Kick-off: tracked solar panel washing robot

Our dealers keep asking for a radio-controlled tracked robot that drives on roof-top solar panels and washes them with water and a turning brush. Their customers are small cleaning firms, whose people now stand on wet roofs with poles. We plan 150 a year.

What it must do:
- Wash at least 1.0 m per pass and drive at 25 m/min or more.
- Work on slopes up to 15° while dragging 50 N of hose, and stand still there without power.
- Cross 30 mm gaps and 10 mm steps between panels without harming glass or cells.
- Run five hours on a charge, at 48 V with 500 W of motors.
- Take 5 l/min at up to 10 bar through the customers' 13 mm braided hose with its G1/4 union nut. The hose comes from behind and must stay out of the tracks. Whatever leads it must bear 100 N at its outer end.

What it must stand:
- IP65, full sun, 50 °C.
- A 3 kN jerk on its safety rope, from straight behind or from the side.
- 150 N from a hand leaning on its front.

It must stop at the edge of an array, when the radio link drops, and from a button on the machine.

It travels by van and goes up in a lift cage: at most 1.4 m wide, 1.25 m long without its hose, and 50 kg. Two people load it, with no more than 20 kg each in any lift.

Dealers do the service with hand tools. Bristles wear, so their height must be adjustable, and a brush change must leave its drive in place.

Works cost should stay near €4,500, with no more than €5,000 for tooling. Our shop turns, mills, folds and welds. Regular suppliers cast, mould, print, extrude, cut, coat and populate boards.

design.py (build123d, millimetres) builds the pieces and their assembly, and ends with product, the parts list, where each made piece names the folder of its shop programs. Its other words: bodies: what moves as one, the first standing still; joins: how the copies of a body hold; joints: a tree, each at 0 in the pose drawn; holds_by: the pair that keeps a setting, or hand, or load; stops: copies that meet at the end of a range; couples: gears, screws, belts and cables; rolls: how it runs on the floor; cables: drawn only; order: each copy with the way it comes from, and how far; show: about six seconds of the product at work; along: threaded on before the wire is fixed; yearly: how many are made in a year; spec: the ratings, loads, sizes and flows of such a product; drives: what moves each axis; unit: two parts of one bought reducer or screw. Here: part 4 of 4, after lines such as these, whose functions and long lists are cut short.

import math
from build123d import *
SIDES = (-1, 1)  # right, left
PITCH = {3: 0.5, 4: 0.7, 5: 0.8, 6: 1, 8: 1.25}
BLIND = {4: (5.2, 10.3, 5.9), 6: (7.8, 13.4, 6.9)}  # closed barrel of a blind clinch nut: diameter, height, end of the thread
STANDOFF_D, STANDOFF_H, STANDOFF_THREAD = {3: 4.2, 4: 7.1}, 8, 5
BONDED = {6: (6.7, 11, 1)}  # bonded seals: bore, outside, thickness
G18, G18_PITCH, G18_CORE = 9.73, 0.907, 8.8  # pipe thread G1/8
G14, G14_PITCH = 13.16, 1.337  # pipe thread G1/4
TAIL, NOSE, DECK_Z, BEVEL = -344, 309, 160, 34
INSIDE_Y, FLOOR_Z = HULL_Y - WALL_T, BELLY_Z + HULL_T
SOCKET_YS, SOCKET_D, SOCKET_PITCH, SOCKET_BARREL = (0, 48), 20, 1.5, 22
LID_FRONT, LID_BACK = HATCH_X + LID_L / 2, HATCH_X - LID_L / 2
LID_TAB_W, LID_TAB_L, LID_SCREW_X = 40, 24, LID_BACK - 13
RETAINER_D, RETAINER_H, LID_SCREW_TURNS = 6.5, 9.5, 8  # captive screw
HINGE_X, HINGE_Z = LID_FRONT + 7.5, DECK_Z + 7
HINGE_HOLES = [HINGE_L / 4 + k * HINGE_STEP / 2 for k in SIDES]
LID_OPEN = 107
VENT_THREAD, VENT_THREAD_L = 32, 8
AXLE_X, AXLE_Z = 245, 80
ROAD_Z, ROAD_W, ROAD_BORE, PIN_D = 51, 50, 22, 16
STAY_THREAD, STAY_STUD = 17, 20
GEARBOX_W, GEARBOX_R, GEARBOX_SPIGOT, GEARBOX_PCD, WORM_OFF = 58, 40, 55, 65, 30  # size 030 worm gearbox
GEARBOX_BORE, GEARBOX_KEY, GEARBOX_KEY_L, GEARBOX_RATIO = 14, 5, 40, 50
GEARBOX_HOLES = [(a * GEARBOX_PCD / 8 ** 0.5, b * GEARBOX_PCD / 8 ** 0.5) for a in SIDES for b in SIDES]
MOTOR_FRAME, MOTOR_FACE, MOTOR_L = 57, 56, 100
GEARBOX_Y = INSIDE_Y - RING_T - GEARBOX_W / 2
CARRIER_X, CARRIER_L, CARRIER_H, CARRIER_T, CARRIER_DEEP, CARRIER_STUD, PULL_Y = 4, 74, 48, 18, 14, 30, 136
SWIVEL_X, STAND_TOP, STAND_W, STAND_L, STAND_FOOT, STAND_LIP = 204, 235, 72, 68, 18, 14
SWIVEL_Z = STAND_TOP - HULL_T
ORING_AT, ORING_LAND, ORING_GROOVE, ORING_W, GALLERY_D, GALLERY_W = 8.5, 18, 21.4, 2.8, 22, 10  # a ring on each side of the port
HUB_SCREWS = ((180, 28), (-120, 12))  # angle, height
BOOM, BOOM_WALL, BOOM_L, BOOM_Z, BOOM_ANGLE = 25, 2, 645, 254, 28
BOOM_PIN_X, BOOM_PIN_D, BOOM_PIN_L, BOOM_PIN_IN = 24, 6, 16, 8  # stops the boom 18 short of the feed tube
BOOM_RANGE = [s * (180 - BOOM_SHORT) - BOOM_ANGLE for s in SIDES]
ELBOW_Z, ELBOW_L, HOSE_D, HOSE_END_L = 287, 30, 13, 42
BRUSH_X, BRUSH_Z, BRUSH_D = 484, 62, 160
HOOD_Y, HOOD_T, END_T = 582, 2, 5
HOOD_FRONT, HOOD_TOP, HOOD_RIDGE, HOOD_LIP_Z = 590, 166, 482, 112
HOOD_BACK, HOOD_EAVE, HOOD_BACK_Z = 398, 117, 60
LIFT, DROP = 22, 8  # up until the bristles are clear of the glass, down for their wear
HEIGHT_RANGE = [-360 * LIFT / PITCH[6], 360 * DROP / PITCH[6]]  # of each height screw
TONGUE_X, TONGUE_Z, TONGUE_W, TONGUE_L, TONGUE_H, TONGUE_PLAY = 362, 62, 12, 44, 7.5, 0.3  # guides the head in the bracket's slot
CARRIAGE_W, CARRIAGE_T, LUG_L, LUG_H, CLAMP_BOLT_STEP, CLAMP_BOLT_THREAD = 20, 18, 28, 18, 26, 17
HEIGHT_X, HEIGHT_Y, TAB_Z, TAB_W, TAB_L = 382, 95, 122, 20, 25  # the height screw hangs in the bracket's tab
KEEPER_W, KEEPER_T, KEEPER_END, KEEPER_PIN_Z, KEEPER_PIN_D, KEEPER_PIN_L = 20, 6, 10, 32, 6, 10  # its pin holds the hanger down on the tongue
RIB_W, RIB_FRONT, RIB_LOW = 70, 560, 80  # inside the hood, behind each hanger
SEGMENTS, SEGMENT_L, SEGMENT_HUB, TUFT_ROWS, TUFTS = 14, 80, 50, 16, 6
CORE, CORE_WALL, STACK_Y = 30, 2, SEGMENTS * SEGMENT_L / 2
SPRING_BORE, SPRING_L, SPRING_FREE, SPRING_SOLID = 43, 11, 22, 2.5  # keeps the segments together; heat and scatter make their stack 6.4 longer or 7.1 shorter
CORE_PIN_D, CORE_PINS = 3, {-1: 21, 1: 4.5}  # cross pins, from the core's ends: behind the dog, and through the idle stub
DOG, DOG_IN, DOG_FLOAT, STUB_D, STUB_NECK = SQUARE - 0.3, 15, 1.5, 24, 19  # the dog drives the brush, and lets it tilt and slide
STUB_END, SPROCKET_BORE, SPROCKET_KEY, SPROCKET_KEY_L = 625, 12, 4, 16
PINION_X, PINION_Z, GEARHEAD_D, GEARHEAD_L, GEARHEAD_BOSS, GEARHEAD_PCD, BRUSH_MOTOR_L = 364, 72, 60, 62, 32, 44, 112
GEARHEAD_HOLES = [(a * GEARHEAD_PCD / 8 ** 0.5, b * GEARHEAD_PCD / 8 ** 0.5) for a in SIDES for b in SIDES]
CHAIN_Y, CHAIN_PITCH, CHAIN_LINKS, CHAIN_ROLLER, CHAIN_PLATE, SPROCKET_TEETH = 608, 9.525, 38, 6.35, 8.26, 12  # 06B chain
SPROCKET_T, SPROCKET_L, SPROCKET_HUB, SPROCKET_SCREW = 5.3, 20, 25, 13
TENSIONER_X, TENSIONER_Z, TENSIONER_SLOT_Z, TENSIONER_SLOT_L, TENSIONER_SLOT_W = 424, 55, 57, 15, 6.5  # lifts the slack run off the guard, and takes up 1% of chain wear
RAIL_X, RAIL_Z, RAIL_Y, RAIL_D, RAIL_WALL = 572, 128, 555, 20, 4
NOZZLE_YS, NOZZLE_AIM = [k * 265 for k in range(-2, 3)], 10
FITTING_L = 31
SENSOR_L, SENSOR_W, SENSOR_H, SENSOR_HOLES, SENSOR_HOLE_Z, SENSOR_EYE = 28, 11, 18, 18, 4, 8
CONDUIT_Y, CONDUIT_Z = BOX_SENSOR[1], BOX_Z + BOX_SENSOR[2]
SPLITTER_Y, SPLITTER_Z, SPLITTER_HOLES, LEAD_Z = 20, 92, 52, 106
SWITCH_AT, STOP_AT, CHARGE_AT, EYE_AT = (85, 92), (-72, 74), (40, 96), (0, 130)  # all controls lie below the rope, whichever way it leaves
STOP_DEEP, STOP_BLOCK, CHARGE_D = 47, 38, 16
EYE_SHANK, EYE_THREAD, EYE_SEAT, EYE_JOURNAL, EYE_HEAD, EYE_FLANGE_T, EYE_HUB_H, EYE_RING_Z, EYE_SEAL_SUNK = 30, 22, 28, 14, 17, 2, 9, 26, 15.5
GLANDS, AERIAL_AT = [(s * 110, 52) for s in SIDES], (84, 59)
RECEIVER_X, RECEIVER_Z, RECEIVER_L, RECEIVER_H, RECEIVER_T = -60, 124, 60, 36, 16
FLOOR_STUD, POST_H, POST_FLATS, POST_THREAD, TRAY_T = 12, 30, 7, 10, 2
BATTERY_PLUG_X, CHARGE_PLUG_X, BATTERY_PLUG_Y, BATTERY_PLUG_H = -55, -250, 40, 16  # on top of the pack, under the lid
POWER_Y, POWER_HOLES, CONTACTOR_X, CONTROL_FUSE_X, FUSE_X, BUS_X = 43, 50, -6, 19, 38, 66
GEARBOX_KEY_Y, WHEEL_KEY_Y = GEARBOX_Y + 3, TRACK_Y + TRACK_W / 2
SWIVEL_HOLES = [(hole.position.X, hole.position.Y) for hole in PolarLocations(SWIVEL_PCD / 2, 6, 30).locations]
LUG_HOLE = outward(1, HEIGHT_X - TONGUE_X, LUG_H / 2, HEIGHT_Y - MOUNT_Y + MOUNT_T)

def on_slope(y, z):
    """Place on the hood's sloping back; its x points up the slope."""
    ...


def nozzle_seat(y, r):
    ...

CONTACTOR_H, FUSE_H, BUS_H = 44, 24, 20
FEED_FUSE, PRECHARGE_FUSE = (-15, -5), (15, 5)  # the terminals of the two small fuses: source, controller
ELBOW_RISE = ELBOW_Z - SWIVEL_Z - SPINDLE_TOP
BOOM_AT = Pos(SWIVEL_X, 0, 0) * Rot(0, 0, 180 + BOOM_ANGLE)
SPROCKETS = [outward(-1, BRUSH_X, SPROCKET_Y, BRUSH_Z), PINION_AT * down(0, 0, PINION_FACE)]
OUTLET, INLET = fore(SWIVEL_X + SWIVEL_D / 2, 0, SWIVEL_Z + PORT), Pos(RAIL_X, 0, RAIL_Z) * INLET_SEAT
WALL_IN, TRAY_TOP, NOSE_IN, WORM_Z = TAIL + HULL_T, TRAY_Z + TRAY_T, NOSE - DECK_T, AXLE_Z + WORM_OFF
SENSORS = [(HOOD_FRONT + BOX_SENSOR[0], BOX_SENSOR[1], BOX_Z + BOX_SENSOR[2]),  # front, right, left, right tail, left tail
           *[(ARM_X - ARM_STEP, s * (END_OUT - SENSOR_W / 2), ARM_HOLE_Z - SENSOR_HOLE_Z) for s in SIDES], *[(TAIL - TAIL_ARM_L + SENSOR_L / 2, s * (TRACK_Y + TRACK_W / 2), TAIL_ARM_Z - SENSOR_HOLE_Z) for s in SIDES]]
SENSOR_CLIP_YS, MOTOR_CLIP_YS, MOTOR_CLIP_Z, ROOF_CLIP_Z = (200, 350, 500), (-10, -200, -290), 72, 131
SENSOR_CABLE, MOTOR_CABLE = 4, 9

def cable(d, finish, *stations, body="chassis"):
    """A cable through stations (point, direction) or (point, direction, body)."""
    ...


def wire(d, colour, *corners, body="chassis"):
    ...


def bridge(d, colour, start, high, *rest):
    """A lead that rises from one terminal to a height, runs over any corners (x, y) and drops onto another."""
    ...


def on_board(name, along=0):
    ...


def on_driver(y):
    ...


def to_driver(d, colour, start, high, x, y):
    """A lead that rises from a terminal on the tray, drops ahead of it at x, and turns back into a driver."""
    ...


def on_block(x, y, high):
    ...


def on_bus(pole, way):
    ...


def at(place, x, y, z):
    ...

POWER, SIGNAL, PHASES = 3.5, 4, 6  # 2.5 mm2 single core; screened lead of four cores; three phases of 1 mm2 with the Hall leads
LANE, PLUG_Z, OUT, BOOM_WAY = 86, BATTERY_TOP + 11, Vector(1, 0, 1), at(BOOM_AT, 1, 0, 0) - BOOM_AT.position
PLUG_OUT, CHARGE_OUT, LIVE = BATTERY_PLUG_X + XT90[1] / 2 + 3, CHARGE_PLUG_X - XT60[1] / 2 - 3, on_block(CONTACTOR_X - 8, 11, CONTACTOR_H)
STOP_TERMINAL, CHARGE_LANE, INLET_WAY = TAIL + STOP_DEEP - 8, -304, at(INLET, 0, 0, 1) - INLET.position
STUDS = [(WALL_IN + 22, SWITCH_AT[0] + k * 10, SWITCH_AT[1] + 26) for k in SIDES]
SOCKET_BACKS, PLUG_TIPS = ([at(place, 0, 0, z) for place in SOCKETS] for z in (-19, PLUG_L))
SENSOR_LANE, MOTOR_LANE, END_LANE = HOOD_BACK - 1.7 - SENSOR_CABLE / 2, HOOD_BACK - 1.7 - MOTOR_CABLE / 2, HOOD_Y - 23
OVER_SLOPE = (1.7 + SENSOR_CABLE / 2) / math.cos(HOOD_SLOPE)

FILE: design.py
# 48 V rail: the battery (18 Ah, its own protection, 30 A) -> 30 A fuse -> main switch -> contactor -> bus block -> the three
#   drivers, 8 A peak for each track and 10 A for the brush, on 2.5 mm2 cores. The minus returns from the bus block to the battery.
# Control: the contactor's live stud -> 2 A fuse -> controller, which takes 48 V, 0.3 A and makes 12 V, 1 A (contactor coil,
#   receiver, and the edge sensors behind a 0.2 A fuse) and 3.3 V, 30 mA (processor, heading sensor).
# Precharge: controller -> 33 ohm -> 2 A fuse -> bus block, 1.7 A at most. The drivers' 1.5 mF fill in 0.3 s, and the contactor closes only
#   once the bus, read on the same lead, is within 3 V of the pack. A bus that stays low ends the try after 0.5 s; one that stays
#   up a second after the coil has dropped means a welded contact, and bars a restart.
# Charging: the capped M16 socket in the rear wall -> plug -> the pack's own fused port, 5 A on 1.5 mm2 cores.
# Track motors: each on its driver, one cable for phases and Hall sensors. The worms lock, so there are no brakes.
# Brush motor: third driver -> 8-pole nose socket -> plug -> motor. Each driver takes speed, direction and enable from the controller.
# Edge sensors: front, right and left -> splitter -> 5-pole plug and socket -> controller; the two tail sensors through a gland each.
# Stop button: its break contact feeds the contactor's coil and the precharge switch, and gates the drivers' enable line without the
#   processor. The controller also drops all three when the radio is lost.
CABLES = [
    wire(POWER, "red", (PLUG_OUT, BATTERY_PLUG_Y - 5, PLUG_Z), (FUSE_X, POWER_Y - 12, PLUG_Z), on_block(FUSE_X, -12, FUSE_H)),
    wire(POWER, "black", (PLUG_OUT, BATTERY_PLUG_Y + 5, PLUG_Z), (*on_bus(-1, 1)[:2], PLUG_Z), on_bus(-1, 1)),
    wire(POWER, "red", on_block(FUSE_X, 12, FUSE_H), (FUSE_X, POWER_Y + 12, 110), (FUSE_X - 10, LANE + 4, 110), (-150, LANE + 4, 110), (-250, STUDS[1][1], 146), (*STUDS[1][:2], 146), STUDS[1]),
    wire(POWER, "red", STUDS[0], (*STUDS[0][:2], 146), (-290, LANE - 2, 146), (-220, LANE - 2, 132), (LIVE[0], LANE - 2, 132), (*LIVE[:2], 132), LIVE),
    bridge(POWER, "red", on_block(CONTACTOR_X + 8, 11, CONTACTOR_H), 138, on_bus(1, 1)),
    *[to_driver(POWER, colour, on_bus(pole, way), 118 + 6 * pole, 104, y - 3 * pole * side) for way, y, side in ((0, 34, 1), (-1, 15, -1), (-2, -34, 1)) for pole, colour in ((1, "red"), (-1, "black"))],
    bridge(POWER, "red", LIVE, 129, on_block(CONTROL_FUSE_X, FEED_FUSE[0], FUSE_H)),
    bridge(2, "red", on_block(CONTROL_FUSE_X, FEED_FUSE[1], FUSE_H), 116, on_board("supply", -4)),
    bridge(2, "black", on_bus(-1, 2), 154, on_board("supply")),
    bridge(POWER, "red", on_bus(1, 2), 122, on_block(CONTROL_FUSE_X, PRECHARGE_FUSE[0], FUSE_H)),
    bridge(2, "orange", on_block(CONTROL_FUSE_X, PRECHARGE_FUSE[1], FUSE_H), 140, on_board("supply", 4)),
    bridge(SIGNAL, "grey", on_board("coil"), 132, on_block(CONTACTOR_X, -13, CONTACTOR_H)),
    wire(SIGNAL, "grey", on_board("stop"), (*on_board("stop")[:2], 110), (-10, -LANE, 110), (-220, -LANE, 110), (-260, -110, STOP_AT[1]), (STOP_TERMINAL, -110, STOP_AT[1]), (STOP_TERMINAL, STOP_AT[0] - STOP_BLOCK / 2, STOP_AT[1])),
    wire(SIGNAL, "grey", on_board("radio"), (*on_board("radio")[:2], 162), (20, 60, 162), (10, INSIDE_Y - RECEIVER_T / 2, RECEIVER_Z), (RECEIVER_X + RECEIVER_L / 2, INSIDE_Y - RECEIVER_T / 2, RECEIVER_Z)),
    *[to_driver(SIGNAL, "grey", on_board(name), high, 114, y) for name, high, y in (("left", 136, 44), ("right", 100, -44), ("brush", 134, 3))],
    wire(SIGNAL, "black", (RECEIVER_X - RECEIVER_L / 2, INSIDE_Y - RECEIVER_T / 2, RECEIVER_Z), (-130, INSIDE_Y - RECEIVER_T / 2, RECEIVER_Z), (-290, *AERIAL_AT), (TAIL + 11, *AERIAL_AT)),
    *[wire(2.5, colour, (TAIL + 17, y, CHARGE_AT[1]), (CHARGE_LANE, y, CHARGE_AT[1]), (CHARGE_LANE, y, PLUG_Z), (CHARGE_OUT, y, PLUG_Z)) for colour, y in (("red", BATTERY_PLUG_Y + 3), ("black", BATTERY_PLUG_Y - 3))],
    *[wire(PHASES, "black", on_driver(s * 62), (100, *on_driver(s * 62)[1:]), (150, *on_driver(s * GEARBOX_Y)[1:]), (150, s * GEARBOX_Y, WORM_Z - MOTOR_FRAME / 2 + 0.5)) for s in SIDES],
    wire(PHASES, "black", on_driver(-12), (170, *on_driver(-12)[1:]), SOCKET_BACKS[0] - OUT * 40, SOCKET_BACKS[0]),
    wire(5, "grey", on_board("head"), (*on_board("head")[:2], 146), (130, 10, 146), SOCKET_BACKS[1] - OUT * 60 - Vector(0, 20, 0), SOCKET_BACKS[1] - OUT * 20, SOCKET_BACKS[1]),
    *[wire(SENSOR_CABLE, "black", (x, y - s * SENSOR_W / 2, z - 6), (x, y - s * 20, z - 6), (x, *gland), (-310, *gland), *turn, (-100, -lane, 68), (-45, -lane, high), (*on_board("tail", -3 * s)[:2], high), on_board("tail", -3 * s))
      for s, (x, y, z), gland, turn, lane, high in zip(SIDES, SENSORS[3:], GLANDS, ((), ((-310, -LANE - 4, GLANDS[1][1]),)), (LANE + 6, LANE), (103, 97))],
    cable(MOTOR_CABLE, "black rubber", (PLUG_TIPS[0], OUT), ((364, 30, 202), (0.4, 1, -0.1)), ((368, 76, 150), (-0.1, 0.15, -1), "head"), ((366, 74, 110), (0, -0.2, -1), "head"), ((380, 35, MOTOR_CLIP_Z), (0.45, -1, 0), "head"),
          *[((MOTOR_LANE, MOTOR_CLIP_YS[0] + k * 5, MOTOR_CLIP_Z), (0, -1, 0), "head") for k in (1, -1)], *[((MOTOR_LANE, y, 46), (0, -1, 0), "head") for y in (-80, -125)],
          *[((MOTOR_LANE, y + k * 5, MOTOR_CLIP_Z), (0, -1, 0), "head") for y in MOTOR_CLIP_YS[1:] for k in (1, -1)], ((PINION_X, GEARHEAD_L + BRUSH_MOTOR_L + 12 - HOOD_Y, PINION_Z), (0, -1, 0), "head")),
    cable(5, "black rubber", (PLUG_TIPS[1], OUT), ((347, 68, 199), (0, 1, 0)), ((333, 88, 184), (-1, 0, -1)), ((322, 78, 146), (0, -0.5, -1)), ((346, 44, 102), (1, -0.7, -0.7), "head"),
          ((HOOD_BACK - 16, SPLITTER_Y + 8, SPLITTER_Z), (1, 0, 0), "head")),
    *[wire(SENSOR_CABLE, "black", (HOOD_BACK - 10, SPLITTER_Y + s * (SPLITTER_HOLES / 2 - 6), SPLITTER_Z), (HOOD_BACK - 10, SPLITTER_Y + s * 34, SPLITTER_Z), (HOOD_BACK - 3, s * 82, 120), (HOOD_BACK - 3, s * 154, 120), (SENSOR_LANE, s * 177, LEAD_Z),
           (SENSOR_LANE, s * END_LANE, LEAD_Z), (342, s * END_LANE, LEAD_Z), (316, s * END_LANE, z), (x, s * END_LANE, z), (x, y - s * SENSOR_W / 2, z), body="head") for s, (x, y, z) in zip(SIDES, SENSORS[1:3])],
    wire(SENSOR_CABLE, "black", (SENSORS[0][0] - SENSOR_L / 2, CONDUIT_Y, CONDUIT_Z), *[on_slope(CONDUIT_Y, z - OVER_SLOPE).position + Vector(0, 0, OVER_SLOPE) for z in (CONDUIT_Z, 116)],
         (on_slope(CONDUIT_Y, 116 - OVER_SLOPE).position.X, CONDUIT_Y, SPLITTER_Z + 9), body="head"),
    # Water: the braided supply hose through the boom, and the black tube from the swivel to the spray rail
    cable(HOSE_D, "#d8d0c4 plastic", (at(BOOM_AT, ELBOW_L + HOSE_END_L, 0, ELBOW_Z), BOOM_WAY), (at(BOOM_AT, 135, 0, ELBOW_Z - 5), BOOM_WAY - Vector(0, 0, 0.25)), (at(BOOM_AT, 235, 0, BOOM_Z), BOOM_WAY),
          (at(BOOM_AT, BOOM_L, 0, BOOM_Z), BOOM_WAY), (at(BOOM_AT, BOOM_L + 250, 0, BOOM_Z - 48), BOOM_WAY - Vector(0, 0, 0.22)), body="boom"),
    cable(10, "black plastic", *[(at(OUTLET, 0, 0, z), (1, 0, 0)) for z in (FITTING_L - 16, FITTING_L)], ((317, 0, 230), (1, 0, 0.55)), ((455, 0, 332), (1, 0, 0.6)), ((540, 0, 358), (1, 0, 0), "head"),
          ((614, 0, 282), (0, 0, -1), "head"), *[(at(INLET, 0, 0, z), -INLET_WAY, "head") for z in (FITTING_L, FITTING_L - 16)]),
]


# ---------------------------------------------------------------- product

def each(name, count, side=None):
    """The copies of a piece; with a side, the `count` copies that lie on it."""
    first = count if side == 1 else 0
    return [f"{name}-{first + n + 1}" for n in range(count)]


def of(side, *names):
    """The copies on one side, of pieces that have one there or (name, count)."""
    return [copy for name in names for copy in (each(name, 1, side) if isinstance(name, str) else each(*name, side))]


def ones(*names):
    return of(None, *names)


def made(material, finish, *names, **words):
    return {name: {"folder": name.lower().replace(" ", "_"), "material": material, "finish": finish, **words} for name in names}


def standard(size, *names):
    return {name: {"bought": size, "finish": "stainless steel"} for name in names}


def bought(name, sold_as, finish, material, grams, *threads, **words):
    return {name: {"bought": sold_as, "finish": finish, "material": material, "grams": grams, **({"threads": list(threads)} if threads else {}), **words}}


def thread(d, pitch, start, end, male=False):
    return {"male": male, "d": d, "pitch": pitch, "from": list(start), "to": list(end)}


def stud(d, pitch, start, end):
    return thread(d, pitch, (0, 0, start), (0, 0, end), True)


def bore(d, pitch, start, end):
    return thread(d, pitch, (0, 0, start), (0, 0, end))


def blind(d, grams, *names):
    return {name: bought(name, f"self-clinching blind nut M{d}, closed end, stainless", "stainless steel", STAINLESS, grams, bore(d, PITCH[d], -0.9, BLIND[d][2]))[name] for name in names}


def bonded(d, grams, *names):
    return {name: bought(name, f"bonded seal M{d}, {BONDED[d][0]} x {BONDED[d][1]} x {BONDED[d][2]}, nitrile, stainless", "stainless steel", STAINLESS, grams)[name] for name in names}


def rings(*bearings):
    return [f"{bearing} bearing {ring} ring" for bearing in bearings for ring in ("inner", "outer")]


def sealed(number, inner, outer, *bearings, kind="deep groove"):
    """Stainless ball bearings with two rubber seals; inner and outer: the rings' grams."""
    return {name: {"bought": f"{kind} ball bearing {number}-2RS", "finish": "stainless steel", "material": "stainless steel 420", "grams": inner if "inner" in name else outer} for name in rings(*bearings)}


SHEET, BAR, TUBE, STAINLESS, ACETAL = "aluminium 5052-H32", "aluminium 6061-T6", "aluminium 6063-T6", "stainless steel 304", "acetal (POM)"
BLACK, WHITE, BRIGHT, YELLOW = "#1c1d20 paint", "#f1eee4 plastic", "aluminium", "#f6d000 plastic"
WORM_GEARMOTOR = "brushless worm gear motor 48 V 150 W 3000 rpm with Hall sensors, self-locking size 030 worm gearbox 50:1"
BRUSH_GEARMOTOR = "brushless gear motor 48 V 200 W 3000 rpm with Hall sensors, size 60 planetary gearbox 10:1 for 900 N of side load, IP65"
TRACK = "polyurethane timing belt T10-1440, 90 wide, with K13 V-guide and cast-on, grooved rubber backing"
HINGE, SWITCH, STOP = "die-cast block torque hinge 50 mm, 1.5 N m", "battery main switch 48 V 100 A, IP66", "emergency stop button 22 mm, 40 mm head, twist release, 1 NC, IP65"
FITTING, CAPTIVE = "push-in fitting R1/8 for 10 mm tube, 10 bar", "captive panel screw M4 with press-in retainer, stainless"
SWIVEL_EYE = "swivel eye bolt M10 x 30, 400 kg in every direction, alloy steel, zinc flake"
PLUG, SENSOR_PLUG = "circular cable plug 20, push-button latch, 8 poles, key A, 15 A, IP67", "circular cable plug 20, push-button latch, 5 poles, key B, 5 A, IP67"

PIECES = {
    **made(SHEET, BLACK, "Belly", "Side wall", "Deck", "Cross web", "Head bracket", "Right head bracket", "Hanger", "Right hanger", "Hood", "Hood rib", "Drive end plate", "Idle end plate", "Visor", "Tail arm", "Box lid"),
    **made("structural steel S355", BLACK, "Swivel stand"),  # takes the boom's moment
    **made(TUBE, BLACK, "Coaming", "Conduit", "Stop shroud"),
    **made(SHEET, "#ffb000 paint", "Lid"),
    **made(SHEET, BRIGHT, "Tray", "Cradle", "Sensor arm"),
    **made(SHEET, "#4a443e paint", "Guard foot", "Guard band", "Guard face"),
    **made(BAR, BRIGHT, "Side plate", "Spacer", "Road sleeve", "Drive housing", "Gearbox ring", "Bearing holder", "Axle carrier", "Slider", "Jack block", "Eye bar", "Boom hub", "Boom", "Stop lug", "Keeper", "Brush flange", "Idle flange", "Rail clamp"),
    **made(BAR, BRIGHT, "Carriage", threads=[thread(6, PITCH[6], LUG_HOLE.position, at(LUG_HOLE, 0, 0, -LUG_H))]),
    **made(BAR, "black anodised", "Swivel housing"),
    **made(BAR, BLACK, "Sensor box"),
    **made(TUBE, BRIGHT, "Brush core", "Spray rail"),
    **made(STAINLESS, "stainless steel", "Drive shaft", "Idler axle", "Road pin", "Spindle", "Drive stub", "Idle stub", "Tensioner spacer"),
    **made(ACETAL, WHITE, "Drive wheel", "Idler wheel", "Road wheel", "Grip bar", "Core plug", "Tensioner roller"),  # a grade that bears sunlight
    **made("rubber", "black rubber", "Skirt", "Flange gasket"),  # EPDM
    **made("foam", "black foam", "Lid gasket", "Battery pad"),
    **made("FR4", "green plastic", "Controller"),
    **standard("CLINCH M3", "Tray nut", "Hood nut"), **standard("CLINCH M4", "Visor nut", "Flange nut"), **standard("CLINCH M5", "Web nut"), **standard("STANDOFF M3x8", "Board standoff"),
    # No hole in the hull is open: its studs are flush, its nuts and standoffs blind, the screws that pass it have bonded seals, and the
    # nose sockets go in with thread sealant. Every screw without a lock nut gets thread locker.
    **standard(f"STUD M4x{FLOOR_STUD}", "Floor stud"), **standard(f"STUD M5x{CARRIER_STUD}", "Carrier stud"), **standard(f"STUD M6x{STAY_STUD}", "Wall stud"),
    **blind(4, 1.4, "Deck nut", "Tail nut"), **blind(6, 4.5, "Nose nut"),
    **bought("Floor standoff", "self-clinching standoff M4 x 8, blind, stainless", "stainless steel", STAINLESS, 2, bore(4, PITCH[4], STANDOFF_H, STANDOFF_H - STANDOFF_THREAD)),
    **bought("Tray post", "hexagon standoff M4 x 30, female-female, 7 across flats, brass", "brass", "brass C360", 9, bore(4, PITCH[4], 0, POST_THREAD), bore(4, PITCH[4], POST_H, POST_H - POST_THREAD)),
    **bonded(6, 0.35, "Housing screw seal"),
    **standard("ISO7380 M3x6", "Board screw", "Arm screw"), **standard("ISO7380 M3x8", "Power screw", "Box screw", "Box lid screw", "Sensor screw", "Splitter screw"),
    **standard("ISO7380 M4x6", "Floor screw"), **standard("ISO7380 M4x8", "Knuckle screw", "Visor screw"), **standard("ISO7380 M4x10", "Rail screw"), **standard("ISO7380 M4x12", "Stand screw", "Tail screw"),
    **standard("ISO7380 M4x16", "Holder screw", "Block screw"), **standard("ISO7380 M5x12", "Web screw"),
    **standard("ISO7380 M6x20", "Plate screw"), **standard("ISO7380 M6x25", "Slider screw"),
    **standard("ISO4762 M5x12", "Gearhead screw"), **standard("ISO4762 M6x30", "Housing screw", "Grip screw"),
    **standard("ISO10642 M3x10", "Swivel screw"), **standard("ISO10642 M4x12", "Hinge screw"), **standard("ISO10642 M4x20", "Flange screw"),
    **standard("ISO4017 M4x8", "Guard bolt"), **standard("ISO4017 M5x40", "Jack screw"), **standard("ISO4017 M6x16", "Bracket bolt"), **standard("ISO4017 M6x20", "Clamp bolt"),
    **standard("ISO4017 M6x60", "Pull screw"), **standard("ISO4017 M6x70", "Height screw"),
    **standard("ISO4026 M4x5", "Sprocket screw"), **standard("ISO4026 M4x4", "Hub screw"), **standard("ISO4026 M4x10", "Rail set screw"),
    **standard("ISO4032 M5", "Jack nut"), **standard("ISO4032 M6", "Aerial nut"), **standard("ISO7089 M6", "Bracket washer", "Clamp washer"), **standard("ISO7089 M10", "Eye washer"),
    **standard(f"ISO2338 {KEEPER_PIN_D}x{KEEPER_PIN_L}", "Keeper pin"),
    **standard("ISO10511 M4", "Driver nut"), **standard("ISO7040 M5", "Carrier nut"), **standard("ISO7040 M6", "Grip nut", "Height nut", "Tensioner nut"), **standard("ISO7040 M10", "Eye nut"),
    **bought("Tensioner washer", "large washer ISO7093 M6, 18 x 1.6, stainless", "stainless steel", STAINLESS, 2.8),
    **bought("Stop pin", f"hardened dowel pin ISO 8734 {BOOM_PIN_D} x {BOOM_PIN_L}, stainless", "stainless steel", "stainless steel 420", 3.5),
    **bought("Core pin", f"slotted spring pin ISO 8752 {CORE_PIN_D} x {CORE}, stainless", "stainless steel", "stainless spring steel 301", 1),
    **bought("Stack spring", f"crest-to-crest wave spring {SEGMENT_HUB} x {SPRING_BORE}, free length {SPRING_FREE}, solid {SPRING_SOLID}, 3 N/mm, stainless", "stainless steel", "stainless spring steel 301", 9),
    **bought("Tensioner bolt", "carriage bolt M6 x 45, DIN 603, stainless", "stainless steel", STAINLESS, 12, stud(6, PITCH[6], -27, -45)),
    **sealed("6202", 12, 32, "Housing", "Idler"), **sealed("6001", 6, 15, "Road", "Holder"), **sealed("6904", 12, 24, "Upper"), **sealed("6903", 6, 12, "Lower"),
    **sealed("3202", 20, 46, "Brush", kind="double-row angular contact"), **sealed("2202", 18, 42, "Floating", kind="self-aligning"),
    "O-ring": {"bought": f"ORING {ORING_LAND}x2", "finish": "black rubber"},
    "Eye seal": {"bought": "ORING 10x2", "finish": "black rubber"},
    "Gland": {"bought": "GLAND M12", "finish": "black plastic"},
    **bought("Worm gearbox", WORM_GEARMOTOR, BRIGHT, "aluminium A380", 800, *[thread(6, 1, (x, s * GEARBOX_W / 2, z), (x, s * (GEARBOX_W / 2 - 12), z)) for s in SIDES for x, z in GEARBOX_HOLES]),
    **bought("Worm wheel", WORM_GEARMOTOR, "steel", "phosphor bronze", 280), **bought("Track motor", WORM_GEARMOTOR, "black paint", "steel", 750), **bought("Track rotor", WORM_GEARMOTOR, "steel", "steel", 420),
    **bought("Brush gearhead", BRUSH_GEARMOTOR, "steel", "steel", 580, *[thread(5, PITCH[5], (x, y, 0), (x, y, -10)) for x, y in GEARHEAD_HOLES]),
    **bought("Gearhead shaft", BRUSH_GEARMOTOR, "steel", "steel", 220), **bought("Brush motor", BRUSH_GEARMOTOR, "black paint", "steel", 850), **bought("Brush rotor", BRUSH_GEARMOTOR, "steel", "steel", 360),
    **bought("Track belt", TRACK, WHITE, "polyurethane rubber", 640, flexible=True), **bought("Tread", TRACK, "black rubber", "rubber", 770),
    **bought("Chain", "roller chain 06B-1, simplex, 38 pitches", "nickel", "steel C45", 148),  # plated carbon steel, for a pull of 1.7 kN; its links are drawn as one piece
    **bought("Sprocket", "sprocket 06B-1, 12 teeth, 12 mm keyed bore, 20 long, steel C45, hardened teeth, nickel-plated", "nickel", "steel C45", 75, thread(4, 0.7, (SPROCKET_HUB / 2, 0, SPROCKET_SCREW), (SPROCKET_BORE / 2 + 1.8, 0, SPROCKET_SCREW))),
    **bought("Brush segment", "roller brush segment 160 x 80, nylon bristles in a polypropylene hub, 30 mm square bore", "#2b2d33 plastic", "nylon bristles", 135, flexible=True),  # only its bristles bend
    **bought("Shaft seal", "rotary shaft seal 15 x 26 x 7, type A, nbr", "black rubber", "rubber", 4),
    **bought("Gearbox key", "parallel key DIN6885 A 5 x 5 x 40, steel C45", "steel", "steel C45", 8), **bought("Wheel key", "parallel key DIN6885 A 6 x 6 x 50, stainless", "stainless steel", STAINLESS, 14),
    **bought("Sprocket key", "parallel key DIN6885 A 4 x 4 x 16, stainless", "stainless steel", STAINLESS, 2),
    **bought("Wheel circlip", "shaft circlip DIN 471 20 x 1.2, stainless", "stainless steel", "stainless spring steel 301", 1.3, flexible=True),
    **bought("Idler circlip", "shaft circlip DIN 471 15 x 1, stainless", "stainless steel", "stainless spring steel 301", 0.7, flexible=True),
    **bought("Spindle circlip", "shaft circlip DIN 471 17 x 1, stainless", "stainless steel", "stainless spring steel 301", 0.8, flexible=True),
    **bought("Hinge foot", HINGE, BLACK, "zinc", 28), **bought("Hinge knuckle", HINGE, BLACK, "zinc", 26, *[thread(4, 0.7, (LID_FRONT - HINGE_X, -y, 1), (LID_FRONT - HINGE_X + 9, -y, 1)) for y in HINGE_HOLES]),
    **bought("Thumb screw", CAPTIVE, "stainless steel", STAINLESS, 10, stud(4, PITCH[4], 0, -10)), **bought("Screw retainer", CAPTIVE, "stainless steel", STAINLESS, 5),

    # Taper pipe threads go in with sealant; they are drawn parallel
    **bought("Elbow", "elbow adapter R1/8 to G1/4, 25 bar", "brass", "brass CW617N", 38, stud(G18, G18_PITCH, 0, -7), thread(G14, G14_PITCH, (ELBOW_L, 0, ELBOW_RISE), (ELBOW_L + 9, 0, ELBOW_RISE), True)),
    **bought("Slot trim", "grommet strip for 2 mm sheet, rubber, cut to length", "black rubber", "rubber", 2), **bought("Tip bush", "slit, ribbed cable bush for tube 25 x 25 x 2, 14 mm hole", "#d8d8d4 plastic", "TPE", 4),
    **bought("Hose end", "crimped end of the braided hose, G1/4 union nut", "stainless steel", STAINLESS, 34, bore(G14, G14_PITCH, 0, 10)),
    **bought("Tube fitting", FITTING, "brass", "brass CW617N", 30, stud(G18, G18_PITCH, 0, -6)), **bought("Tube collar", FITTING, "#5878a8 plastic", ACETAL, 1),
    **bought("Nozzle", "flat fan nozzle R1/8, 110 degrees, 1 l/min at 3 bar", "stainless steel", STAINLESS, 11, stud(G18, G18_PITCH, 0, -5)),
    **bought("Rail plug", "screw plug DIN 906 R1/4", "stainless steel", STAINLESS, 9, stud(G14, G14_PITCH, 0, -10)),
    **bought("Eye bolt", SWIVEL_EYE, "zinc steel", "alloy steel 42CrMo4", 45, stud(10, 1.5, EYE_THREAD - EYE_SHANK, -EYE_SHANK)), **bought("Rope eye", SWIVEL_EYE, "zinc steel", "alloy steel 42CrMo4", 85),
    **bought("Main switch", SWITCH, "black plastic", "PA6", 90, stud(22, 1.5, 0, 12)), **bought("Switch knob", SWITCH, "red plastic", "PA6", 12),
    **bought("Stop button", STOP, "black plastic", "PA6", 14, stud(22, 1.5, 0, -13)), **bought("Stop head", STOP, "red plastic", "PA6", 14), **bought("Stop contact", STOP, "grey plastic", "PA6", 17),
    **bought("Switch nut", "thin panel nut M22x1.5, hexagon 27, 3 thick, brass", "nickel", "brass C360", 6, bore(22, 1.5, 0, 3)),
    **bought("Socket nut", "thin panel nut M16x1.5, hexagon 19, 3 thick, brass", "nickel", "brass C360", 3, bore(CHARGE_D, 1.5, 0, 3)),
    **bought("Gland nut", "thin panel nut M12x1.5, hexagon 15, 2.8 thick, brass", "nickel", "brass C360", 2, bore(12, 1.5, 0, 2.8)),
    **bought("Socket", "circular panel socket M20, 8 poles, key A, 15 A, IP67", "black plastic", "PA6-GF30", 20, stud(SOCKET_D, SOCKET_PITCH, 0, -12)),
    **bought("Plug", PLUG, YELLOW, "PA6-GF30", 30), **bought("Plug latch", PLUG, "nickel", "zinc", 2), **bought("Plug nut", PLUG, "black plastic", "PA6-GF30", 8),
    **bought("Sensor socket", "circular panel socket M20, 5 poles, key B, 5 A, IP67", "black plastic", "PA6-GF30", 20, stud(SOCKET_D, SOCKET_PITCH, 0, -12)),
    **bought("Sensor plug", SENSOR_PLUG, YELLOW, "PA6-GF30", 30), **bought("Sensor plug latch", SENSOR_PLUG, "nickel", "zinc", 2), **bought("Sensor plug nut", SENSOR_PLUG, "black plastic", "PA6-GF30", 8),
    **bought("Dust cap", "tethered dust cap for the M20 socket", YELLOW, "silicone", 5),
    **bought("Charge socket", "circular panel socket M16, 3 poles, 10 A, IP67", "black plastic", "PA6-GF30", 10, stud(CHARGE_D, 1.5, 0, -10), stud(CHARGE_D, 1, 3, 11)),
    **bought("Charge cap", "screw cap for the M16 socket", "black plastic", "PA6-GF30", 4, bore(CHARGE_D, 1, 3, 12)),
    **bought("Vent", "membrane vent M32 for battery housings, 50 mm aluminium cap, IP67", "chrome", BAR, 45, stud(VENT_THREAD, 1.5, 0, -VENT_THREAD_L)),
    **bought("Vent nut", "thin panel nut M32x1.5, hexagon 36, 4 thick, brass", "nickel", "brass C360", 11, bore(VENT_THREAD, 1.5, 0, 4)),
    **bought("Aerial", "stub aerial 2.4 GHz with sealed M6 bulkhead, IP67", "black plastic", "ABS", 12, stud(6, 1, 0, -11)),
    **bought("Motor driver", "brushless motor driver 48 V, 8 A, 15 A peak, Hall inputs, potted, with leads", "black paint", BAR, 170),
    **bought("Receiver", "radio receiver 2.4 GHz, 12 V 0.5 W, serial output, on adhesive pad", "grey plastic", "ABS", 40),
    **bought("Contactor", "DC contactor 60 V 50 A, coil 12 V 2 W", "black plastic", "PA6", 120),
    **bought("Fuse holder", "fuse holder with 30 A 58 V fuse", "black plastic", "PA6", 30),
    **bought("Control fuse", "two-way fuse holder with two 2 A 58 V fuses", "black plastic", "PA6", 14),
    **bought("Bus block", "two-pole terminal block, 5 ways a pole, 60 A", "grey plastic", "PA6", 55),
    **bought("Battery", "lithium-ion battery pack 48 V 18 Ah with protection board (BMS, 30 A), thermistor, fused 5 A charging port and handle", "#23406e plastic", "ABS", 5200),
    **bought("Battery plug", "battery plug XT90, angled", YELLOW, "PA6", 12), **bought("Charge plug", "battery plug XT60, angled", YELLOW, "PA6", 4),
    **bought("Battery strap", "hook-and-loop strap 38 mm", "black fabric", "fabric", 25, flexible=True),
    **bought("Edge sensor", "ultrasonic proximity sensor 12 V 0.3 W, PNP, IP67", "black plastic", "PBT-GF30", 15, *[thread(3, 0.5, (k * SENSOR_HOLES / 2, -SENSOR_W / 2, SENSOR_HOLE_Z), (k * SENSOR_HOLES / 2, SENSOR_W / 2, SENSOR_HOLE_Z)) for k in SIDES]),
    **bought("Lift sign", "printed self-adhesive aluminium sign 100 x 20 x 0.5: TAKE BRUSH HEAD OFF BEFORE LIFTING", "#f6d000 paint", SHEET, 3),
    **bought("Splitter", "sensor distribution box, three ways, IP67", "black plastic", "PBT-GF30", 25),
    **bought("Cable bush", "push-in cable bush 4.6 x 7 x 18, rubber", "black rubber", "rubber", 0.7),
    **bought("Sensor cable clip", "self-adhesive cable clip 4 mm", "black plastic", "PA6", 0.7), **bought("Roof cable clip", "self-adhesive cable clip 4 mm", "black plastic", "PA6", 0.7),
    **bought("Motor cable clip", "self-adhesive cable clip 9 mm", "black plastic", "PA6", 1),
}

SIDE_NAMES = {-1: "right", 1: "left"}
X, Y, Z = Vector(1, 0, 0), Vector(0, 1, 0), Vector(0, 0, 1)


def put(copies, way, travel=30):
    return {"put": copies, "from": list(Vector(way).normalized()), "travel": travel}


def moved(copies, *path):
    return {"put": copies, "path": [list(step) for step in path]}


def wound(copies):
    return {"put": copies, "in_place": "wound"}


def group(name, first, *steps):
    return {"group": name, "steps": [{"put": first}, *steps]}


def bearing(name, number):
    return [f"{ring}-{number}" for ring in rings(name)]


def drive_steps(s):
    side, out, n = SIDE_NAMES[s], Y * s, (s + 3) // 2
    return [
        group(f"{side} gearmotor", of(s, "Worm gearbox", "Worm wheel", "Track motor", "Track rotor"), put(of(s, "Gearbox ring"), out)),
        moved([f"@{side} gearmotor"], -out * 5, -X * 60, Z * 6 - out * 45, -X * 160, Z * 160),
        # The bearing is pressed onto the bare shaft by its inner ring, then into the housing by its outer ring, with a sleeve that passes the shaft's collar
        group(f"{side} shaft and bearing", of(s, "Drive shaft"), put(bearing("Housing", n), -out, 100)),
        group(f"{side} drive shaft", of(s, "Drive housing"), put(of(s, "Shaft seal"), out), put([f"@{side} shaft and bearing"], out, 100),
              put(of(s, "Flange gasket"), -out, 80), put(of(s, "Gearbox key", "Wheel key"), X, 10)),
        put([f"@{side} drive shaft"], out, 90), put(of(s, ("Housing screw seal", 4)), out), put(of(s, ("Housing screw", 4)), out, 40), put(of(s, "Drive wheel"), out, 110), put(of(s, "Wheel circlip"), out)]


def track_steps(s):
    side, out, n = SIDE_NAMES[s], Y * s, (s + 3) // 2
    return [
        put(of(s, "Axle carrier", "Road pin"), out), put(of(s, ("Carrier nut", 4), "Idler axle"), out),
        group(f"{side} idler wheel", of(s, "Idler wheel"), put(bearing("Idler", 2 * n - 1), -out), put(bearing("Idler", 2 * n), out)),
        group(f"{side} road wheel", of(s, "Road wheel"), put(bearing("Road", 2 * n - 1), -out), put([f"Road sleeve-{2 * n - 1}"], out, 50), put(bearing("Road", 2 * n), out)),
        put([f"@{side} idler wheel"], out, 120), put(of(s, "Idler circlip"), out, 40), put([f"@{side} road wheel"], out, 100), put([f"Road sleeve-{2 * n}"], out, 40),
        # The belt slides on while the idler stands at the front of its slot; the pull screw then draws the idler back
        wound(of(s, "Track belt", "Tread")), put(of(s, "Pull screw"), -X, 62), put(of(s, ("Spacer", 4)), out, 130),
        group(f"{side} bearing holder", of(s, "Bearing holder"), put(bearing("Holder", n), out)), put([f"@{side} bearing holder"], out),
        group(f"{side} side plate", of(s, "Side plate"), put(of(s, "Jack block"), out), put(of(s, "Grip bar", ("Block screw", 2)), -out),
              put(of(s, ("Grip screw", 2)), -out, 40), put(of(s, ("Grip nut", 2), "Lift sign"), out)),
        put([f"@{side} side plate"], out, 40), put(of(s, ("Plate screw", 5), ("Web screw", 2), ("Holder screw", 2), "Slider"), out), put(of(s, "Slider screw"), out),
        group(f"{side} jack screw", of(s, "Jack screw"), put(of(s, "Jack nut"), -X)), moved([f"@{side} jack screw"], X * 26, out * 30)]


def mount_steps(s, bracket):
    return [put(ones(bracket), X), put(of(s, ("Bracket washer", 4)), X), put(of(s, ("Bracket bolt", 4)), X), put(of(s, "Carriage"), -Y * s, 15), put(of(s, "Height nut"), -Y * s), put(of(s, "Height screw"), Z, 75)]


ORDER = [
    {"put": ones("Belly")}, put(ones(("Floor standoff", 4), ("Floor stud", 10)), -Z), put(each("Tail nut", 4), X), put(ones("Stop shroud"), -X),
    group("deck", ones("Deck"), put(each("Deck nut", 9), -Z), put(each("Nose nut", 8), -X), put(["Coaming-1"], Z), put(["Coaming-2"], Z)),
    *[step for s, side in SIDE_NAMES.items() for step in (group(f"{side} wall", of(s, "Side wall"), put(of(s, ("Wall stud", 5), ("Carrier stud", 4)), -Y * s, 35)), put([f"@{side} wall"], Y * s))],
    put(["@deck"], X + Z, 200),
    *[step for n, s in enumerate((-1, -1, 1, 1), 1) for step in (group(f"web {n}", [f"Cross web-{n}"], put([f"Web nut-{n}"], -Y * s)), put([f"@web {n}"], Y * s))],
    put(each("Dust cap", 2), OUT), put(ones("Socket", "Sensor socket"), OUT, 40),
    put(ones("Eye bolt", "Rope eye"), -X, 40), moved(ones("Eye seal"), X * 90, Z * 70), moved(ones("Eye bar"), X * 70, Z * 150),
    moved(ones("Main switch"), X * 100, -Y * 60, Z * 120), put(["Switch nut-1", *ones("Charge socket", ("Gland", 2), "Aerial", ("Tail arm", 2))], -X, 40), put(ones("Stop button", "Stop head"), -X, 50),
    moved(ones("Eye washer"), X * 90, Z * 70),
    *[moved([copy], X * 90, Vector(0, -y, 170 - z), Z * 30) for copy, (y, z) in zip(("Switch nut-2", "Socket nut-1", "Eye nut-1", "Aerial nut-1", "Gland nut-1", "Gland nut-2"), (STOP_AT, CHARGE_AT, EYE_AT, AERIAL_AT, *GLANDS))],
    moved(ones("Stop contact"), X * 60, Y * 20, Z * 130), put(ones("Switch knob", "Charge cap", ("Tail screw", 4)), -X),
    *[step for s in SIDES for step in drive_steps(s) + track_steps(s)],
    put(ones(("Motor driver", 3), ("Tray post", 4)), Z, 150), put(each("Driver nut", 6), Z, 150), moved(ones("Receiver"), -Y * 60, Z * 100),
    group("tray", ones("Tray"), put(ones(("Board standoff", 4), ("Tray nut", 8)), -Z), put(ones("Controller", "Contactor", "Control fuse", "Fuse holder", "Bus block"), Z), put(ones(("Board screw", 4), ("Power screw", 8)), Z)),
    # The open strap is laid across the floor before the cradle is screwed down, and is closed over the battery
    put(["@tray"], Z, 150), put(ones("Cradle"), Z, 150), put(ones("Battery pad"), Z, 150), put(each("Floor screw", 8), Z, 150), put(ones("Battery"), Z, 150), wound(ones("Battery strap")), put(ones("Battery plug", "Charge plug"), Z, 60),
    group("lid", ones("Lid"), put(ones("Vent"), Z), put(ones("Lid gasket", "Vent nut"), -Z), put(ones(("Hinge foot", 2), ("Hinge knuckle", 2)), X), moved(each("Knuckle screw", 4), -X * 10, -Z * 30), put(ones("Screw retainer", "Thumb screw"), Z)),
    put(["@lid"], Z), put(each("Hinge screw", 4), Z),
    # The upper bearing is pressed onto the bare spindle. A stepped sleeve then drives its outer ring and the spindle home together, through
    # the greased O-rings, while the housing and the lower bearing's inner ring stand on one hollow anvil
    group("spindle", ones("Spindle"), put(bearing("Upper", 1), -Z, 60)),
    group("swivel", ones("Swivel housing"), put(ones("Stop pin"), Z), put(["O-ring-1"], -Z), put(["O-ring-2"], Z), put(bearing("Lower", 1), -Z), put(["@spindle"], Z, 70), put(ones("Spindle circlip"), -Z)),
    group("stand", ones("Swivel stand"), put(["@swivel"], -Z, 120), put(each("Swivel screw", len(SWIVEL_HOLES)), Z), put(["Tube fitting-1", "Tube collar-1"], X, 40)),
    put(["@stand"], Z), put(each("Stand screw", 4), Z),
    group("boom", ones("Boom hub"), put(ones("Boom"), BOOM_WAY), put(ones("Stop lug"), -Z), put(ones("Slot trim"), Z)), put(["@boom"], Z, 50),
    *[put([f"Hub screw-{n}"], BOOM_WAY.rotate(Axis.Z, angle)) for n, (angle, _) in enumerate(HUB_SCREWS, 1)], put(ones("Elbow"), Z),
    # The made-up hose goes in at the tip, along the boom and up through the slot
    moved(ones("Hose end"), BOOM_WAY * 100, Z * (BOOM_Z - ELBOW_Z), BOOM_WAY * BOOM_L), put(ones("Tip bush"), BOOM_WAY),
    *mount_steps(-1, "Right head bracket"), *mount_steps(1, "Head bracket"),
    group("rail", ones("Spray rail"), *[put(of(s, "Rail clamp"), Y * s, 350) for s in SIDES], *[put(of(s, "Rail plug"), Y * s) for s in SIDES], put(each("Rail set screw", 2), -X),
          put(each("Nozzle", len(NOZZLE_YS)), at(nozzle_seat(0, 1), 0, 0, 0))),
    group("brush", ones("Brush core"), put(["Core plug-1"], -Y), put(["Core pin-1"], X, 40), put(ones("Stack spring"), Y, 1200),
          *[put([copy], Y, 1200 - SEGMENT_L * k) for k, copy in enumerate(each("Brush segment", SEGMENTS))],
          put(["Core plug-2"], Y), put(ones("Idle stub"), Y),
          # The stack is pushed back against its spring while the second pin goes in, and then covers it
          {**put(["Core pin-2"], X, 110), "aside": {copy: [0, -6.5, 0] for copy in each("Brush segment", SEGMENTS)}}, put(bearing("Floating", 1), Y)),
    group("drive flange", ones("Brush flange"), put(bearing("Brush", 1), Y), put(ones("Drive stub"), Y, 60)),
    group("guard", ones("Guard foot"), put(ones("Guard band"), -Y), put(ones("Guard face"), -Y)),
    group("sensor box", ones("Sensor box"), put(ones("Cable bush"), -X), put(["Edge sensor-1"], Z), put(each("Sensor screw", 2), Y), put(ones("Box lid"), Z), put(each("Box lid screw", 4), Z)),
    group("head", ones("Hood"), put(ones(("Visor nut", 4), ("Hood nut", 4), "Hanger", "Right hanger"), -X), put(["Hood nut-5", "Hood nut-6"], X), put(each("Hood rib", 2), -Z, 120), put(ones("Conduit"), X, 150),
          put(ones("Drive end plate"), -Y), put(ones("Idle end plate"), Y), *[put(of(s, ("Flange nut", 4)), -Y * s) for s in SIDES],
          moved(["@rail"], -X * 20, -Z * 150), put(each("Rail screw", 4), X), put(["Tube fitting-2", "Tube collar-2"], INLET_WAY, 50),
          put(["@drive flange"], -Y, 60), put(of(-1, ("Flange screw", 4)), -Y), put(ones("Tensioner bolt"), Y, 50),
          moved(ones("Brush gearhead", "Gearhead shaft", "Brush motor", "Brush rotor"), Y * 50, -X * 60), put(each("Gearhead screw", 4), -Y),
          *[step for n, place in enumerate(SPROCKETS, 1) for side in [at(place, 1, 0, 0) - place.position] for step in (put([f"Sprocket key-{n}"], side, 10), put([f"Sprocket-{n}"], -Y), put([f"Sprocket screw-{n}"], side, 10))],
          *[put(ones(f"Tensioner {name}"), -Y, 45) for name in ("spacer", "roller", "washer", "nut")],
          wound(ones("Chain")), put(["@guard"], -Y, 60), put(each("Guard bolt", 3), -Y, 60),
          moved(["@brush"], Y * (DOG_IN + 1), -Z * 170), put(ones("Idle flange"), Y), put(of(1, ("Flange screw", 4)), Y),
          put(ones("Skirt"), X, 120), put(ones("Visor"), X), put(["@sensor box"], X), put(ones(("Visor screw", 4), ("Box screw", 4)), X),
          *[step for s, n in zip(SIDES, (2, 3)) for step in (put(of(s, "Sensor arm"), Y * s), put([f"Edge sensor-{n}"], -Z), put([*of(s, ("Arm screw", 2)), f"Sensor screw-{2 * n - 1}", f"Sensor screw-{2 * n}"], Y * s))],
          put(ones("Splitter", ("Sensor cable clip", 6), ("Motor cable clip", 3)), -X, 6), put(each("Splitter screw", 2), -X), put(ones("Roof cable clip"), Z)),
    put(["@head"], Z, 100), *[step for s in SIDES for step in (
        group(f"{SIDE_NAMES[s]} keeper", of(s, "Keeper"), put(of(s, "Keeper pin"), -Y * s)), put([f"@{SIDE_NAMES[s]} keeper"], Y * s), put(of(s, ("Clamp washer", 2)), Y * s), put(of(s, ("Clamp bolt", 2)), Y * s))],
    *[step for s, n in zip(SIDES, (4, 5)) for step in (put([f"Edge sensor-{n}"], -Y * s), put([f"Sensor screw-{2 * n - 1}", f"Sensor screw-{2 * n}"], Y * s))], *[put(ones(plug, f"{plug} latch", f"{plug} nut"), OUT) for plug in ("Plug", "Sensor plug")],
]

BODIES = {
    "chassis": ones("Belly"),
    **{f"{SIDE_NAMES[s]} {body}": of(s, *names) for s in SIDES for body, names in {
        "drive": ("Drive shaft", "Worm wheel", "Gearbox key", "Wheel key", "Drive wheel", "Wheel circlip", "Housing bearing inner ring", "Holder bearing inner ring"), "rotor": ("Track rotor",),
        "idler": ("Idler wheel", ("Idler bearing outer ring", 2)), "road wheel": ("Road wheel", ("Road bearing outer ring", 2)), "height screw": ("Height screw", "Height nut")}.items()},
    "head": ["Tube fitting-2", "Tube collar-2", *ones(
        "Hood", ("Hood rib", 2), "Hanger", "Right hanger", ("Carriage", 2), ("Keeper", 2), ("Keeper pin", 2), ("Clamp washer", 4), ("Clamp bolt", 4), "Conduit", "Drive end plate", "Idle end plate", ("Flange nut", 8), ("Visor nut", 4), ("Hood nut", 6),
        "Skirt", "Visor", ("Visor screw", 4), "Spray rail", ("Rail clamp", 2), ("Rail set screw", 2), ("Rail screw", 4), ("Rail plug", 2), ("Nozzle", len(NOZZLE_YS)),
        "Brush flange", "Idle flange", "Brush bearing outer ring", "Floating bearing outer ring", ("Flange screw", 8), "Brush gearhead", "Brush motor", ("Gearhead screw", 4), "Chain", "Tensioner spacer", "Tensioner washer",
        "Tensioner bolt", "Tensioner nut", "Guard foot", "Guard band", "Guard face", ("Guard bolt", 3), ("Sensor arm", 2), ("Arm screw", 4), "Sensor box", ("Box screw", 4), "Box lid", ("Box lid screw", 4), ("Edge sensor", 3), ("Sensor screw", 6),
        "Splitter", ("Splitter screw", 2), "Cable bush", ("Sensor cable clip", 6), "Roof cable clip", ("Motor cable clip", 3))],
    "brush": ones("Brush core", ("Brush segment", SEGMENTS), ("Core plug", 2), ("Core pin", 2), "Stack spring", "Drive stub", "Idle stub", "Brush bearing inner ring", "Floating bearing inner ring", "Sprocket", "Sprocket key", "Sprocket screw"),
    "pinion": ["Gearhead shaft-1", "Sprocket-2", "Sprocket key-2", "Sprocket screw-2"],
    "tensioner": ones("Tensioner roller"),
    "brush rotor": ones("Brush rotor"),
    "boom": ones("Spindle", "Upper bearing inner ring", "Lower bearing inner ring", "Spindle circlip", "Boom hub", ("Hub screw", 2), "Boom", "Stop lug", "Slot trim", "Tip bush", "Elbow", "Hose end"),
    "lid": ones("Lid", "Lid gasket", "Vent", "Vent nut", ("Hinge knuckle", 2), ("Knuckle screw", 4), "Screw retainer"),
    "lid screw": ones("Thumb screw"),
    "rope eye": ones("Rope eye"),
}


def joined(how, piece, *copies):
    return [[copy, piece, how] for copy in copies]


def hinge(name, on, moves, place, axis, **words):
    return {"name": name, "type": "hinge", "on": on, "moves": moves, "at": list(place), "axis": list(axis), **words}


JOINS = [  # clinch nuts, studs and standoffs have no interference: the press forces the sheet into their undercut
    *joined("weld", "Belly-1", *each("Side wall", 2), "Deck-1", "Stop shroud-1"), *joined("weld", "Deck-1", *each("Side wall", 2), *each("Coaming", 2)), *joined("weld", *each("Coaming", 2)),  # TIG, tight all round
    *joined("press", "Belly-1", *ones(("Floor standoff", 4), ("Floor stud", 10), ("Tail nut", 4))), *joined("press", "Deck-1", *ones(("Deck nut", 9), ("Nose nut", 8))),
    *[[f"Web nut-{n}", f"Cross web-{n}", "press"] for n in range(1, 5)], *joined("press", "Tray-1", *ones(("Board standoff", 4), ("Tray nut", 8))),
    *[join for s in SIDES for join in (
        *joined("weld", *of(s, "Side wall", ("Cross web", 2))), *joined("press", *of(s, "Side wall", ("Wall stud", 5), ("Carrier stud", 4))),
        *joined("press", *of(s, "Drive housing", "Shaft seal", "Housing bearing outer ring")), *joined("press", *of(s, "Bearing holder", "Holder bearing outer ring")),
        *joined("press", *of(s, "Drive shaft", "Housing bearing inner ring", "Holder bearing inner ring")),
        *joined("press", *of(s, "Idler wheel", ("Idler bearing outer ring", 2))), *joined("press", *of(s, "Road wheel", ("Road bearing outer ring", 2))),
        *joined("snap", *of(s, "Drive shaft", "Wheel circlip")), *joined("snap", *of(s, "Idler axle", "Idler circlip")), *joined("press", *of(s, "Keeper", "Keeper pin")), *joined("glue", *of(s, "Side plate", "Lift sign")))],
    *joined("glue", "Cradle-1", "Battery pad-1"), *joined("glue", "Lid-1", "Lid gasket-1"), *joined("glue", "Side wall-2", "Receiver-1"),
    *joined("press", "Lid-1", "Screw retainer-1"), *joined("press", "Main switch-1", "Switch knob-1"),
    *joined("press", "Battery-1", "Battery plug-1", "Charge plug-1"),  # held by their sprung contacts, and pulled out by hand
    *joined("press", "Socket-1", "Plug-1"), *joined("press", "Sensor socket-1", "Sensor plug-1"),  # pushed over a seal until the latch catches
    *joined("press", "Swivel housing-1", *ones("Upper bearing outer ring", "Lower bearing outer ring")), *joined("press", "Spindle-1", *ones("Upper bearing inner ring", "Lower bearing inner ring")), *joined("snap", "Spindle-1", "Spindle circlip-1"),
    *joined("weld", "Boom-1", "Boom hub-1", "Stop lug-1"), *joined("press", "Swivel housing-1", "Stop pin-1"), *joined("press", "Boom-1", "Tip bush-1"), *joined("weld", "Guard band-1", "Guard foot-1", "Guard face-1"),
    *joined("weld", "Hood-1", *ones("Hanger", "Right hanger", ("Hood rib", 2), "Conduit", "Drive end plate", "Idle end plate")), *joined("press", "Hood-1", *ones(("Visor nut", 4), ("Hood nut", 6))),
    *joined("press", "Drive end plate-1", *of(-1, ("Flange nut", 4))), *joined("press", "Idle end plate-1", *of(1, ("Flange nut", 4))),
    *joined("glue", "Hood-1", *ones("Skirt", ("Sensor cable clip", 6), "Roof cable clip", ("Motor cable clip", 3))), *joined("press", "Sensor box-1", "Cable bush-1"),
    *joined("press", "Brush flange-1", "Brush bearing outer ring-1"), *joined("press", "Drive stub-1", "Brush bearing inner ring-1"),
    *joined("press", "Brush core-1", *each("Core plug", 2), *each("Core pin", 2)), *joined("press", "Idle stub-1", "Core plug-2", "Floating bearing inner ring-1"),
]

product = {
    "name": "Tracked solar panel washing robot",
    "yearly": 150,
    "pieces": PIECES,
    "bodies": BODIES,
    "joins": JOINS,
    "joints": [
        *[joint for s, side in SIDE_NAMES.items() for joint in (
            hinge(f"{side} track", "chassis", f"{side} drive", (AXLE_X, s * WHEEL_KEY_Y, AXLE_Z), Y),
            hinge(f"{side} rotor", "chassis", f"{side} rotor", (AXLE_X - MOTOR_FACE, s * GEARBOX_Y, WORM_Z), X),
            hinge(f"{side} idler", "chassis", f"{side} idler", (-AXLE_X, s * WHEEL_KEY_Y, AXLE_Z), Y),
            hinge(f"{side} road wheel", "chassis", f"{side} road wheel", (0, s * WHEEL_KEY_Y, ROAD_Z), Y),
            hinge(f"{side} height screw", "chassis", f"{side} height screw", (HEIGHT_X, s * HEIGHT_Y, TAB_Z), Z, range=HEIGHT_RANGE))],
        {"name": "brush height", "type": "slide", "on": "chassis", "moves": "head", "at": [TONGUE_X, 0, TONGUE_Z], "axis": list(Z), "range": [-DROP, LIFT], "holds_by": ["Hanger-1", "Head bracket-1"]},
        hinge("brush", "head", "brush", (BRUSH_X, 0, BRUSH_Z), -Y),
        hinge("pinion", "head", "pinion", (PINION_X, -HOOD_Y, PINION_Z), -Y),
        hinge("tensioner", "head", "tensioner", (TENSIONER_X, -CHAIN_Y, TENSIONER_Z), -Y),
        hinge("brush rotor", "head", "brush rotor", (PINION_X, GEARHEAD_L - HOOD_Y, PINION_Z), -Y),
        hinge("boom", "chassis", "boom", (SWIVEL_X, 0, SWIVEL_Z), Z, range=BOOM_RANGE),
        hinge("rope eye", "chassis", "rope eye", (TAIL, *EYE_AT), X),
        {"name": "lid screw", "type": "screw", "on": "lid", "moves": "lid screw", "at": [LID_SCREW_X, 0, DECK_Z], "axis": list(Z), "pitch": PITCH[4], "range": [0, 360 * LID_SCREW_TURNS]},
        hinge("lid", "chassis", "lid", (HINGE_X, 0, HINGE_Z), Y, range=[0, LID_OPEN], after={"lid screw": 360 * LID_SCREW_TURNS, "boom": 62}, holds_by=["Hinge foot-1", "Hinge knuckle-1"]),
    ],
    "stops": [{"joint": "lid", "at": LID_OPEN, "between": ["Lid-1", "Swivel stand-1"]}, {"joint": "lid screw", "at": 360 * LID_SCREW_TURNS, "between": ["Thumb screw-1", "Screw retainer-1"]},
              *[{"joint": "brush height", "at": end, "between": ["Carriage-2", "Head bracket-1"]} for end in (-DROP, LIFT)],
              *[{"joint": "boom", "at": end, "between": ["Stop lug-1", "Stop pin-1"]} for end in BOOM_RANGE]],
    "couples": [
        *[couple for s, side in SIDE_NAMES.items() for couple in (
            {"follows": f"{side} rotor", "drive": f"{side} track", "ratio": GEARBOX_RATIO, "between": of(s, "Track rotor", "Worm wheel"), "unit": True},
            {"follows": f"{side} idler", "drive": f"{side} track", "between": of(s, "Idler wheel", "Drive wheel"), "belt": of(s, "Track belt")[0]},
            {"follows": f"{side} road wheel", "drive": f"{side} track", "between": of(s, "Road wheel", "Drive wheel"), "belt": of(s, "Track belt")[0]})],
        # Each side is set by hand with its own screw, turn for turn; a flat more on one tilts the brush 1 mm from end to end
        *[{"follows": "brush height", "drive": f"{side} height screw", "ratio": -PITCH[6] / 360, "between": of(s, "Carriage", "Height screw")} for s, side in SIDE_NAMES.items()],
        {"follows": "pinion", "drive": "brush", "between": ["Sprocket-2", "Sprocket-1"], "belt": "Chain-1"},
        {"follows": "tensioner", "drive": "brush", "between": ["Tensioner roller-1", "Sprocket-1"], "belt": "Chain-1", "crossed": True},
        {"follows": "brush rotor", "drive": "pinion", "ratio": 10, "between": ["Brush rotor-1", "Gearhead shaft-1"], "unit": True},
    ],
    "drives": [
        *[{"joint": f"{side} track", "by": of(s, "Track motor", "Track rotor"), "rated": 13, "peak": 26, "speed": 360} for s, side in SIDE_NAMES.items()],
        {"joint": "brush", "by": ones("Brush motor", "Brush rotor"), "rated": 5.7, "peak": 11, "speed": 1800},
    ],
    "rolls": {"along": list(X), "wheels": [[f"{side} track", *of(s, "Drive wheel")] for s, side in SIDE_NAMES.items()]},
    "cables": CABLES,
    "order": ORDER,
    "show": [
        {"move": {"right height screw": -7200, "left height screw": -7200}, "seconds": 0.5},
        {"move": {"right height screw": 0, "left height screw": 0, "brush": 720}, "seconds": 1},
        {"move": {"roll": 700, "brush": 4320, "boom": -55}, "seconds": 3, "steady": True},
        {"move": {"roll": 400, "brush": 6480, "boom": 30}, "seconds": 2, "steady": True},
    ],
    "spec": {
        "grams": 36000,
        "volts": 48, "watts": 500, "ip": 65, "run_hours": 5,  # 500 W are installed; washing takes about 170 W of the pack's 864 Wh
        "flows": [{"of": "water", "bar": 10, "in": list(at(BOOM_AT, ELBOW_L + HOSE_END_L - 3, 0, ELBOW_Z)), "out": list(at(OUTLET, 0, 0, 12)), "bore": 2.4},  # 5 l/min need 4 mm; the gallery is a slit 2.5 x 10 each way round
                  {"of": "water", "bar": 10, "in": list(at(INLET, 0, 0, 12)), "out": list(at(Pos(RAIL_X, 0, RAIL_Z) * nozzle_seat(NOZZLE_YS[0], RAIL_D / 2), 0, 0, 8)), "bore": 4}],
        "loads": [*[{"on": "Rope eye-1", "newtons": 3000, "way": list(way)} for way in (-X, -Y)], {"on": "Boom-1", "newtons": 100, "way": list(-Z), "at": list(at(BOOM_AT, BOOM_L, 0, BOOM_Z))}, {"in": "Spray rail-1", "bar": 10},
                  {"on": "Hood-1", "newtons": 150, "way": list(-Z), "at": [RIB_FRONT, 0, HOOD_TOP]}],
    },
}
